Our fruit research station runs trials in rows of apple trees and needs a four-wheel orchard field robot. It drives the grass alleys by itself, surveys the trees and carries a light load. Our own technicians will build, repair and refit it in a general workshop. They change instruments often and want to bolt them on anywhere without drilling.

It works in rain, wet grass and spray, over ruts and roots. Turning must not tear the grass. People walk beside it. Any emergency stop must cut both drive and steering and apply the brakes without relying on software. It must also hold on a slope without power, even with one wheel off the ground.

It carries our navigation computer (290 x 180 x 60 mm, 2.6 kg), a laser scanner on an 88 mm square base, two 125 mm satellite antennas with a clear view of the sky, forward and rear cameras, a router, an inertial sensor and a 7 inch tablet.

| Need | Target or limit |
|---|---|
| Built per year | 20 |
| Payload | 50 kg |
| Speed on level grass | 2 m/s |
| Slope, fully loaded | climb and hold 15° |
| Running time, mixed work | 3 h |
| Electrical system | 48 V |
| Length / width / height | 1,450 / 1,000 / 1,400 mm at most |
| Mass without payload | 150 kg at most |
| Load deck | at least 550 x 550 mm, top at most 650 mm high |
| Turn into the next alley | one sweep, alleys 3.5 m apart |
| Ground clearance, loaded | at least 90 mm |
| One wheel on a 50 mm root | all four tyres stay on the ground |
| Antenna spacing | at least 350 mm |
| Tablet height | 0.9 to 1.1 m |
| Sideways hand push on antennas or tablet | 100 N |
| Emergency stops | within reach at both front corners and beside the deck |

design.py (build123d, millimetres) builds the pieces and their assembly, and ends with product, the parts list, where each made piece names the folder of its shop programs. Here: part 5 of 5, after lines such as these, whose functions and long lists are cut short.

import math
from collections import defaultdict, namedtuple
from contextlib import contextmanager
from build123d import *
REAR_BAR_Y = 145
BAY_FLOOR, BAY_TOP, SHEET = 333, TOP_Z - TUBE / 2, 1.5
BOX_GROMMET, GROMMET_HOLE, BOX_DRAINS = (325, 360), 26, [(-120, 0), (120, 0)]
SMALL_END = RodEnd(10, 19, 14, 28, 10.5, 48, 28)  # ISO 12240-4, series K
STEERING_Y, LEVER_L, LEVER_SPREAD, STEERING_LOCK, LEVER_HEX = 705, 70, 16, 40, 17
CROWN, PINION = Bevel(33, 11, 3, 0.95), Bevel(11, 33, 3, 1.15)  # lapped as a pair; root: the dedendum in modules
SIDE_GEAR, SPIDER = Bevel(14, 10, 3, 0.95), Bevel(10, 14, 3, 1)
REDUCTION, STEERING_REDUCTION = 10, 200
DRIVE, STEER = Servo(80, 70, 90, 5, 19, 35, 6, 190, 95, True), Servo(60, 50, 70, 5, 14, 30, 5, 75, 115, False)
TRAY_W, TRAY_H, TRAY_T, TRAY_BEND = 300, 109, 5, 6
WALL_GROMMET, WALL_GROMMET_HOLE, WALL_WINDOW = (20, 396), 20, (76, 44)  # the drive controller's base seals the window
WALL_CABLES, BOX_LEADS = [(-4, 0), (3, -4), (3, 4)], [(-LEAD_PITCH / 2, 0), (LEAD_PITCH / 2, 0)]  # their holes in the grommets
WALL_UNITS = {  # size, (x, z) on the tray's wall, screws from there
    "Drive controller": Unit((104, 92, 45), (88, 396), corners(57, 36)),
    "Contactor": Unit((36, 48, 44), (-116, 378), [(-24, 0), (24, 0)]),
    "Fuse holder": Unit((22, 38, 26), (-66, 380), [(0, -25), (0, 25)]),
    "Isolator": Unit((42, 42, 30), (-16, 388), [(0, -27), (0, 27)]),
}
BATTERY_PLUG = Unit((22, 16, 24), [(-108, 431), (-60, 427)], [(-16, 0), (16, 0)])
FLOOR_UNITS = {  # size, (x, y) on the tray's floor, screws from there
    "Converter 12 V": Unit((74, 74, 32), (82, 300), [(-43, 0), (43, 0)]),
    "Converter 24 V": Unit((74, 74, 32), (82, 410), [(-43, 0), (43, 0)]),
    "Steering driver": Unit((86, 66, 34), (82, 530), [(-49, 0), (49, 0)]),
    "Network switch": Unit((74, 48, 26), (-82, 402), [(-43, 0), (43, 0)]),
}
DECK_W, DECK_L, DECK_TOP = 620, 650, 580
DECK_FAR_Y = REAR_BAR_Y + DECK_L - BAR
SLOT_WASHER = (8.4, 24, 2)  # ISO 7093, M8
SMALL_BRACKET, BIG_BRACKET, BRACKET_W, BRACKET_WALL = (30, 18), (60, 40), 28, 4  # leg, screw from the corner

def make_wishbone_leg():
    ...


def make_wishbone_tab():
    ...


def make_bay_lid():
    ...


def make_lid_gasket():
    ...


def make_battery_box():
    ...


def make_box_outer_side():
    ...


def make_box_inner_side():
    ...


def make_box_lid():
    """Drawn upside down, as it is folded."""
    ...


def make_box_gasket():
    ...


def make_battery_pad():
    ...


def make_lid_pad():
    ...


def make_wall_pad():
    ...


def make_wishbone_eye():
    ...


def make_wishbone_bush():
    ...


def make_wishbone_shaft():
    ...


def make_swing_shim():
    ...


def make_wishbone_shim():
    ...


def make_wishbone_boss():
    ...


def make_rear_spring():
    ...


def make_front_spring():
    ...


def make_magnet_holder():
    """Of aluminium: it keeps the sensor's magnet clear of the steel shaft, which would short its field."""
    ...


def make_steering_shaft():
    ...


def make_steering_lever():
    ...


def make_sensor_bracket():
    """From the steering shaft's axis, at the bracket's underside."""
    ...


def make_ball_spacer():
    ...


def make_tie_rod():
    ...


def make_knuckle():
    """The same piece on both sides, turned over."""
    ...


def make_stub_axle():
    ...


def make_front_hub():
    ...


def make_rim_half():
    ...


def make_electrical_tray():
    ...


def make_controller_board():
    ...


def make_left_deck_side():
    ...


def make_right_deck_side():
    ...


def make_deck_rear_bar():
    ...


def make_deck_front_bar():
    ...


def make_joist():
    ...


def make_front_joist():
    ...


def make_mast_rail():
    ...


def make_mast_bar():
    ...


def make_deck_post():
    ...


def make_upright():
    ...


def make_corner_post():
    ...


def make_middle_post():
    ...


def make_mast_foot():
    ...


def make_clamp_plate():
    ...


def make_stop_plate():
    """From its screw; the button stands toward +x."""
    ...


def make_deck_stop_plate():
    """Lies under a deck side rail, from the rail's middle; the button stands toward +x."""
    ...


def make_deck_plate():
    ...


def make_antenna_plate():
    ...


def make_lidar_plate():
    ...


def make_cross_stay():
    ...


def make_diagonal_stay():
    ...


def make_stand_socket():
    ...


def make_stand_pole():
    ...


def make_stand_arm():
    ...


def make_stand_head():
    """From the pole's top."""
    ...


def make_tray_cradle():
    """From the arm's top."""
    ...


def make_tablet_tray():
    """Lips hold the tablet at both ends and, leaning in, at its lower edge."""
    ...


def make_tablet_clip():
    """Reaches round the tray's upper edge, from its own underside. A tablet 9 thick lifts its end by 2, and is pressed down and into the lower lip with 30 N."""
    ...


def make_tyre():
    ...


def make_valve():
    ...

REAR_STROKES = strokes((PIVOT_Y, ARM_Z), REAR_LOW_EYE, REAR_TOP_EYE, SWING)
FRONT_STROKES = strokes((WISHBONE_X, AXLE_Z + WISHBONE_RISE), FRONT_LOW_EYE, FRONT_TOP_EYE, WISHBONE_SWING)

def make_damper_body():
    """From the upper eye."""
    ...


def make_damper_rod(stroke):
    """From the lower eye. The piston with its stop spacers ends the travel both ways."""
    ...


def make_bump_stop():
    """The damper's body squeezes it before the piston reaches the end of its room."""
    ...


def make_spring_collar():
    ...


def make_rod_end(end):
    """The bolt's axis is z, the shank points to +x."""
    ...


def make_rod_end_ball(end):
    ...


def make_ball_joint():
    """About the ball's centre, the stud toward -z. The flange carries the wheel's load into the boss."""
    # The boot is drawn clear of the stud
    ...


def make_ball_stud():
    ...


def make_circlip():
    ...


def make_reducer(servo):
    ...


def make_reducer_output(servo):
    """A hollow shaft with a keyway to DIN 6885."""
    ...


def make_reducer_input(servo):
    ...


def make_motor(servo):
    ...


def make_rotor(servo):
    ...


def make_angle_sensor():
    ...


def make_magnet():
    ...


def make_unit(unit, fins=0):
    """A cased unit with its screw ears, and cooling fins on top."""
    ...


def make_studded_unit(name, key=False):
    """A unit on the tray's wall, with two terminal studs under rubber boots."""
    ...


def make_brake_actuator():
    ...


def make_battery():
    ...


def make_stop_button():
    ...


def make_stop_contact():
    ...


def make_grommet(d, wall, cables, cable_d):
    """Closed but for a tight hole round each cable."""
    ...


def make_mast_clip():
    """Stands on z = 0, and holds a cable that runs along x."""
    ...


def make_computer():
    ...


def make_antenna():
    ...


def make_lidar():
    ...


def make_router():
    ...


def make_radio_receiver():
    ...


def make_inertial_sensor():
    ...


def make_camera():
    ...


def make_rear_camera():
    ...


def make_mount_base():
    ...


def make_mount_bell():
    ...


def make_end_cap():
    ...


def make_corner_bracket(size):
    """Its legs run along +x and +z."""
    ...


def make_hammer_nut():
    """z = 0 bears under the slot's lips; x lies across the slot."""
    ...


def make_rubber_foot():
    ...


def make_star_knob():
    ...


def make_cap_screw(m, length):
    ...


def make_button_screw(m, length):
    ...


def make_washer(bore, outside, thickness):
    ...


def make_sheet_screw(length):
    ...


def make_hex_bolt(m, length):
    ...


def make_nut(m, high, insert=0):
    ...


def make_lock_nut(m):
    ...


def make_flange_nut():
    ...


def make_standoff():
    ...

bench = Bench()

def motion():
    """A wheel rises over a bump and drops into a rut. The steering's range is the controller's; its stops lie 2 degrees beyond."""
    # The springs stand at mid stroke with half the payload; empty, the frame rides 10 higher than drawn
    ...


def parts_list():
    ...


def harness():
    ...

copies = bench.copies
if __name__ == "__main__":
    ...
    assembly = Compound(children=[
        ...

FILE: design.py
        *copies("Rear damper rod", make_damper_rod(REAR_STROKES)),  # Rear damper rod
        *copies("Bump stop", make_bump_stop()),  # Bump stop
        *copies("Damper body", make_damper_body()),  # Damper body
        *copies("Rear spring", make_rear_spring()),  # Rear spring
        *copies("Spring collar", make_spring_collar()),  # Spring collar
        *copies("Hex bolt M10x45", make_hex_bolt(10, 45)),  # Hex bolt M10x45
        *copies("Lock nut M10", make_lock_nut(10)),  # Lock nut M10
        *copies("Swing shim", make_swing_shim()),  # Swing shim
        *copies("Hex bolt M12x30", make_hex_bolt(12, 30)),  # Hex bolt M12x30
        *copies("Wishbone boss", make_wishbone_boss()),  # Wishbone boss
        *copies("Wishbone leg", make_wishbone_leg()),  # Wishbone leg
        *copies("Wishbone eye", make_wishbone_eye()),  # Wishbone eye
        *copies("Wishbone tab", make_wishbone_tab()),  # Wishbone tab
        *copies("Wishbone bush", make_wishbone_bush()),  # Wishbone bush
        *copies("Wishbone shaft", make_wishbone_shaft()),  # Wishbone shaft
        *copies("Ball joint", make_ball_joint()),  # Ball joint
        *copies("Ball stud", make_ball_stud()),  # Ball stud
        *copies("Circlip", make_circlip()),  # Circlip
        *copies("Wishbone shim", make_wishbone_shim()),  # Wishbone shim
        *copies("Front damper rod", make_damper_rod(FRONT_STROKES)),  # Front damper rod
        *copies("Front spring", make_front_spring()),  # Front spring
        *copies("Hex bolt M10x25", make_hex_bolt(10, 25)),  # Hex bolt M10x25
        *copies("Knuckle", make_knuckle()),  # Knuckle
        *copies("Stub axle", make_stub_axle()),  # Stub axle
        *copies("Front hub", make_front_hub()),  # Front hub
        *copies("Steering shaft", make_steering_shaft()),  # Steering shaft
        *copies("Magnet holder", make_magnet_holder()),  # Magnet holder
        *copies("Magnet", make_magnet()),  # Magnet
        *copies("Cap screw M6x65", make_cap_screw(6, 65)),  # Cap screw M6x65
        *copies("Lock nut M6", make_lock_nut(6)),  # Lock nut M6
        *copies("Steering reducer", make_reducer(STEER)),  # Steering reducer
        *copies("Steering reducer output", make_reducer_output(STEER)),  # Steering reducer output
        *copies("Steering reducer input", make_reducer_input(STEER)),  # Steering reducer input
        *copies("Steering motor", make_motor(STEER)),  # Steering motor
        *copies("Steering rotor", make_rotor(STEER)),  # Steering rotor
        *copies("Steering lever", make_steering_lever()),  # Steering lever
        *copies("Tie rod", make_tie_rod()),  # Tie rod
        *copies("Rod end M10", make_rod_end(SMALL_END)),  # Rod end M10
        *copies("Rod end ball M10", make_rod_end_ball(SMALL_END)),  # Rod end ball M10
        *copies("Thin nut M10", make_nut(10, 5)),  # Thin nut M10
        *copies("Ball spacer", make_ball_spacer()),  # Ball spacer
        *copies("Sensor bracket", make_sensor_bracket()),  # Sensor bracket
        *copies("Angle sensor", make_angle_sensor()),  # Angle sensor
        *copies("Button screw M4x10", make_button_screw(4, 10)),  # Button screw M4x10
        *copies("Lock nut M5", make_lock_nut(5)),  # Lock nut M5
        *copies("Electrical tray", make_electrical_tray()),  # Electrical tray
        *copies("Wall grommet", make_grommet(WALL_GROMMET_HOLE, TRAY_T, WALL_CABLES, 4)),  # Wall grommet
        *copies("Standoff", make_standoff()),  # Standoff
        *copies("Controller board", make_controller_board()),  # Controller board
        *copies("Button screw M3x6", make_button_screw(3, 6)),  # Button screw M3x6
        *copies("Converter 12 V", make_unit(FLOOR_UNITS["Converter 12 V"], fins=8)),  # Converter 12 V
        *copies("Button screw M4x8", make_button_screw(4, 8)),  # Button screw M4x8
        *copies("Converter 24 V", make_unit(FLOOR_UNITS["Converter 24 V"], fins=8)),  # Converter 24 V
        *copies("Steering driver", make_unit(FLOOR_UNITS["Steering driver"], fins=8)),  # Steering driver
        *copies("Network switch", make_unit(FLOOR_UNITS["Network switch"])),  # Network switch
        *copies("Brake actuator", make_brake_actuator()),  # Brake actuator
        *copies("Button screw M4x12", make_button_screw(4, 12)),  # Button screw M4x12
        *copies("Lock nut M4", make_lock_nut(4)),  # Lock nut M4
        *copies("Drive controller", make_unit(WALL_UNITS["Drive controller"], fins=11)),  # Drive controller
        *copies("Contactor", make_studded_unit("Contactor")),  # Contactor
        *copies("Fuse holder", make_studded_unit("Fuse holder")),  # Fuse holder
        *copies("Isolator", make_studded_unit("Isolator", key=True)),  # Isolator
        *copies("Battery plug", make_unit(BATTERY_PLUG)),  # Battery plug
        *copies("Button screw M5x10", make_button_screw(5, 10)),  # Button screw M5x10
        *copies("Stop button", make_stop_button()),  # Stop button
        *copies("Stop contact", make_stop_contact()),  # Stop contact
        *copies("Battery box", make_battery_box()),  # Battery box
        *copies("Box inner side", make_box_inner_side()),  # Box inner side
        *copies("Box outer side", make_box_outer_side()),  # Box outer side
        *copies("Lock nut M8", make_lock_nut(8)),  # Lock nut M8
        *copies("Battery pad", make_battery_pad()),  # Battery pad
        *copies("Wall pad", make_wall_pad()),  # Wall pad
        *copies("Battery", make_battery()),  # Battery
        *copies("Grommet", make_grommet(GROMMET_HOLE, SHEET, BOX_LEADS, 6)),  # Grommet
        *copies("Box lid", make_box_lid()),  # Box lid
        *copies("Box gasket", make_box_gasket()),  # Box gasket
        *copies("Lid pad", make_lid_pad()),  # Lid pad
        *copies("Sheet screw 4.2x9.5", make_sheet_screw(9.5)),  # Sheet screw 4.2x9.5
        *copies("Bay lid", make_bay_lid()),  # Bay lid
        *copies("Lid gasket", make_lid_gasket()),  # Lid gasket
        *copies("Mount base", make_mount_base()),  # Mount base
        *copies("Mount bell", make_mount_bell()),  # Mount bell
        *copies("Clamp plate", make_clamp_plate()),  # Clamp plate
        *copies("Deck post", make_deck_post()),  # Deck post
        *copies("Deck front bar", make_deck_front_bar()),  # Deck front bar
        *copies("Joist", make_joist()),  # Joist
        *copies("Slot washer", make_washer(*SLOT_WASHER)),  # Slot washer
        *copies("Button screw M8x50", make_button_screw(8, 50)),  # Button screw M8x50
        *copies("Front joist", make_front_joist()),  # Front joist
        *copies("Deck rear bar", make_deck_rear_bar()),  # Deck rear bar
        *copies("Mast bar", make_mast_bar()),  # Mast bar
        *copies("Left deck side", make_left_deck_side()),  # Left deck side
        *copies("Hammer nut M6", make_hammer_nut()),  # Hammer nut M6
        *copies("Corner bracket", make_corner_bracket(SMALL_BRACKET)),  # Corner bracket
        *copies("Cap screw M6x12", make_cap_screw(6, 12)),  # Cap screw M6x12
        *copies("End cap", make_end_cap()),  # End cap
        *copies("Mast rail", make_mast_rail()),  # Mast rail
        *copies("Corner post", make_corner_post()),  # Corner post
        *copies("Button screw M8x80", make_button_screw(8, 80)),  # Button screw M8x80
        *copies("Upright", make_upright()),  # Upright
        *copies("Middle post", make_middle_post()),  # Middle post
        *copies("Gusset", make_corner_bracket(BIG_BRACKET)),  # Gusset
        *copies("Right deck side", make_right_deck_side()),  # Right deck side
        *copies("Rear camera", make_rear_camera()),  # Rear camera
        *copies("Mast foot", make_mast_foot()),  # Mast foot
        *copies("Cap screw M8x120", make_cap_screw(8, 120)),  # Cap screw M8x120
        *copies("Deck plate", make_deck_plate()),  # Deck plate
        *copies("Computer", make_computer()),  # Computer
        *copies("Cross stay", make_cross_stay()),  # Cross stay
        *copies("Diagonal stay", make_diagonal_stay()),  # Diagonal stay
        *copies("Router", make_router()),  # Router
        *copies("Radio receiver", make_radio_receiver()),  # Radio receiver
        *copies("Stop plate", make_stop_plate()),  # Stop plate
        *copies("Deck stop plate", make_deck_stop_plate()),  # Deck stop plate
        *copies("Camera", make_camera()),  # Camera
        *copies("Inertial sensor", make_inertial_sensor()),  # Inertial sensor
        *copies("Antenna plate", make_antenna_plate()),  # Antenna plate
        *copies("Button screw M8x20", make_button_screw(8, 20)),  # Button screw M8x20
        *copies("Antenna", make_antenna()),  # Antenna
        *copies("Lidar plate", make_lidar_plate()),  # Lidar plate
        *copies("Lidar", make_lidar()),  # Lidar
        *copies("Mast clip", make_mast_clip()),  # Mast clip
        *copies("Stand socket", make_stand_socket()),  # Stand socket
        *copies("Button screw M8x25", make_button_screw(8, 25)),  # Button screw M8x25
        *copies("Stand pole", make_stand_pole()),  # Stand pole
        *copies("Star knob", make_star_knob()),  # Star knob
        *copies("Stand head", make_stand_head()),  # Stand head
        *copies("Cap screw M6x45", make_cap_screw(6, 45)),  # Cap screw M6x45
        *copies("Stand arm", make_stand_arm()),  # Stand arm
        *copies("Tray cradle", make_tray_cradle()),  # Tray cradle
        *copies("Tablet tray", make_tablet_tray()),  # Tablet tray
        *copies("Rubber foot", make_rubber_foot()),  # Rubber foot
        *copies("Tablet clip", make_tablet_clip()),  # Tablet clip
        *copies("Button screw M4x6", make_button_screw(4, 6)),  # Button screw M4x6
        *copies("Sheet screw 4.2x13", make_sheet_screw(13)),  # Sheet screw 4.2x13
        *copies("Tyre", make_tyre()),  # Tyre
        *copies("Rim half", make_rim_half()),  # Rim half
        *copies("Valve", make_valve()),  # Valve
        *copies("Hex bolt M6x12", make_hex_bolt(6, 12)),  # Hex bolt M6x12
        *copies("Wheel nut M10x1.25", make_flange_nut()),  # Wheel nut M10x1.25
    ])

    product = {
        "name": "Four-wheel orchard field robot",
        "yearly": 20,
        "pieces": parts_list(),
        "bodies": bench.bodies,
        "joins": bench.joins,
        **motion(),
        "couples": [
            {"follows": "pinion", "drive": "axle", "ratio": CROWN.teeth / PINION.teeth, "between": ["Pinion-1", "Crown wheel-1"]},
            {"follows": "drive rotor", "drive": "pinion", "ratio": REDUCTION, "between": ["Drive reducer input-1", "Drive reducer output-1"], "unit": True},
            {"follows": "upper spider", "drive": "left rear wheel", "ratio": -SIDE_GEAR.teeth / SPIDER.teeth, "between": ["Spider gear-1", "Side gear-1"]},
            {"follows": "lower spider", "drive": "left rear wheel", "ratio": -SIDE_GEAR.teeth / SPIDER.teeth, "between": ["Spider gear-2", "Side gear-1"]},
            {"follows": "right rear wheel", "drive": "upper spider", "ratio": SPIDER.teeth / SIDE_GEAR.teeth, "between": ["Side gear-2", "Spider gear-1"]},
            {"follows": "steering rotor", "drive": "steering", "ratio": STEERING_REDUCTION, "between": ["Steering reducer input-1", "Steering reducer output-1"], "unit": True},
        ],
        # Axle: 3.2 N m x 30 x 0.9, held by the controller to 160 at the peak. Steering: 0.32 N m x 200 x 0.7, held to 70.
        "drives": [
            {"joint": "axle", "by": ["Drive motor-1", "Drive rotor-1"], "rated": 86, "peak": 160, "speed": 600, "brake": True},
            {"joint": "steering", "by": ["Steering motor-1", "Steering rotor-1"], "rated": 45, "peak": 70, "speed": 90},
        ],
        "rolls": {"along": [0, 1, 0], "wheels": [["axle", "Tyre-1"], ["axle", "Tyre-3"], ["left front wheel", "Tyre-2"], ["right front wheel", "Tyre-4"]], "driven_by": "axle"},
        "tools": [{"on": "Joist-1", "at": [0, (REAR_BAR_Y + DECK_FAR_Y) / 2, DECK_TOP], "payload_kg": 50}],
        "carries": [{"on": ["Joist-1", "Joist-2"], "newtons": 500}],
        # Rails
        #   51 V, 55 A at the peak: two 25.6 V packs in series, XT90 plugs, 60 A fuse, isolator; 8 mm2 leads. Each pack is charged at its plug
        #   51 V taps of 2.5 mm2: the main fuse clears a short on them, the fuses in converters and steering driver an overload
        #   51 V drive link, 50 A at the peak: from the isolator through the contactor to both motor drivers
        #   24 V, 5 A: converter, to the controller board and its stop loop
        #   stop loop, 24 V, 1.2 A and 2.4 A while the wheel brakes release: four buttons and the radio's relay in series
        #   12 V, 10 A: converter, to computer and network switch; the computer feeds the mast's sensors
        #   5 V, 0.5 A: on the board, to its processor, the radio receiver and the angle sensor
        # Loads and inputs
        #   drive motor (45 A peak): drive controller, 10 mm cable; Hall sensors and encoder: 6 mm cable
        #   steering motor (5 A peak): steering driver, 6 mm cable; Hall sensors: 5 mm cable
        #   contactor coil, the motor's spring brake and the brake actuator: fed from the stop loop's end, each through a board output and a 4 mm cable
        #   drive controller's safe torque off: the stop loop's end, in the drive bus cable
        #   disc brakes: four hoses from the brake actuator, whose spring applies them unless it is powered
        #   an open stop loop thus cuts both drives and applies all five brakes, whatever the processors do
        #   angle sensor: board input; drive controller and computer: CAN bus from the board; steering driver: enable, direction and speed lines
        #   lidar, router, cameras, inertial sensor, antennas: computer; rear camera: network switch
        "cables": harness(),
        "order": bench.order,
        "show": [
            {"move": {"axle": 200}, "seconds": 1.5},
            {"move": {"axle": 300, "steering": STEERING_LOCK, "left rear wheel": 25, "left lower wishbone": 7}, "seconds": 1.2},
            {"move": {"axle": 420, "steering": -STEERING_LOCK, "left rear wheel": -25, "left lower wishbone": 0, "right lower wishbone": 7, "swing arm": 4}, "seconds": 1.6},
            {"move": {"axle": 540, "steering": 0, "left rear wheel": 0, "left lower wishbone": 0, "right lower wishbone": 0, "swing arm": 0}, "seconds": 1.2},
            {"move": {"axle": 620}, "seconds": 0.8},
        ],
        "spec": {"grams": 120000, "volts": 48, "watts": 400, "run_hours": 3, "loads": [{"joint": "axle", "newton_metres": 160}, {"joint": "steering", "newton_metres": 70}]},
    }
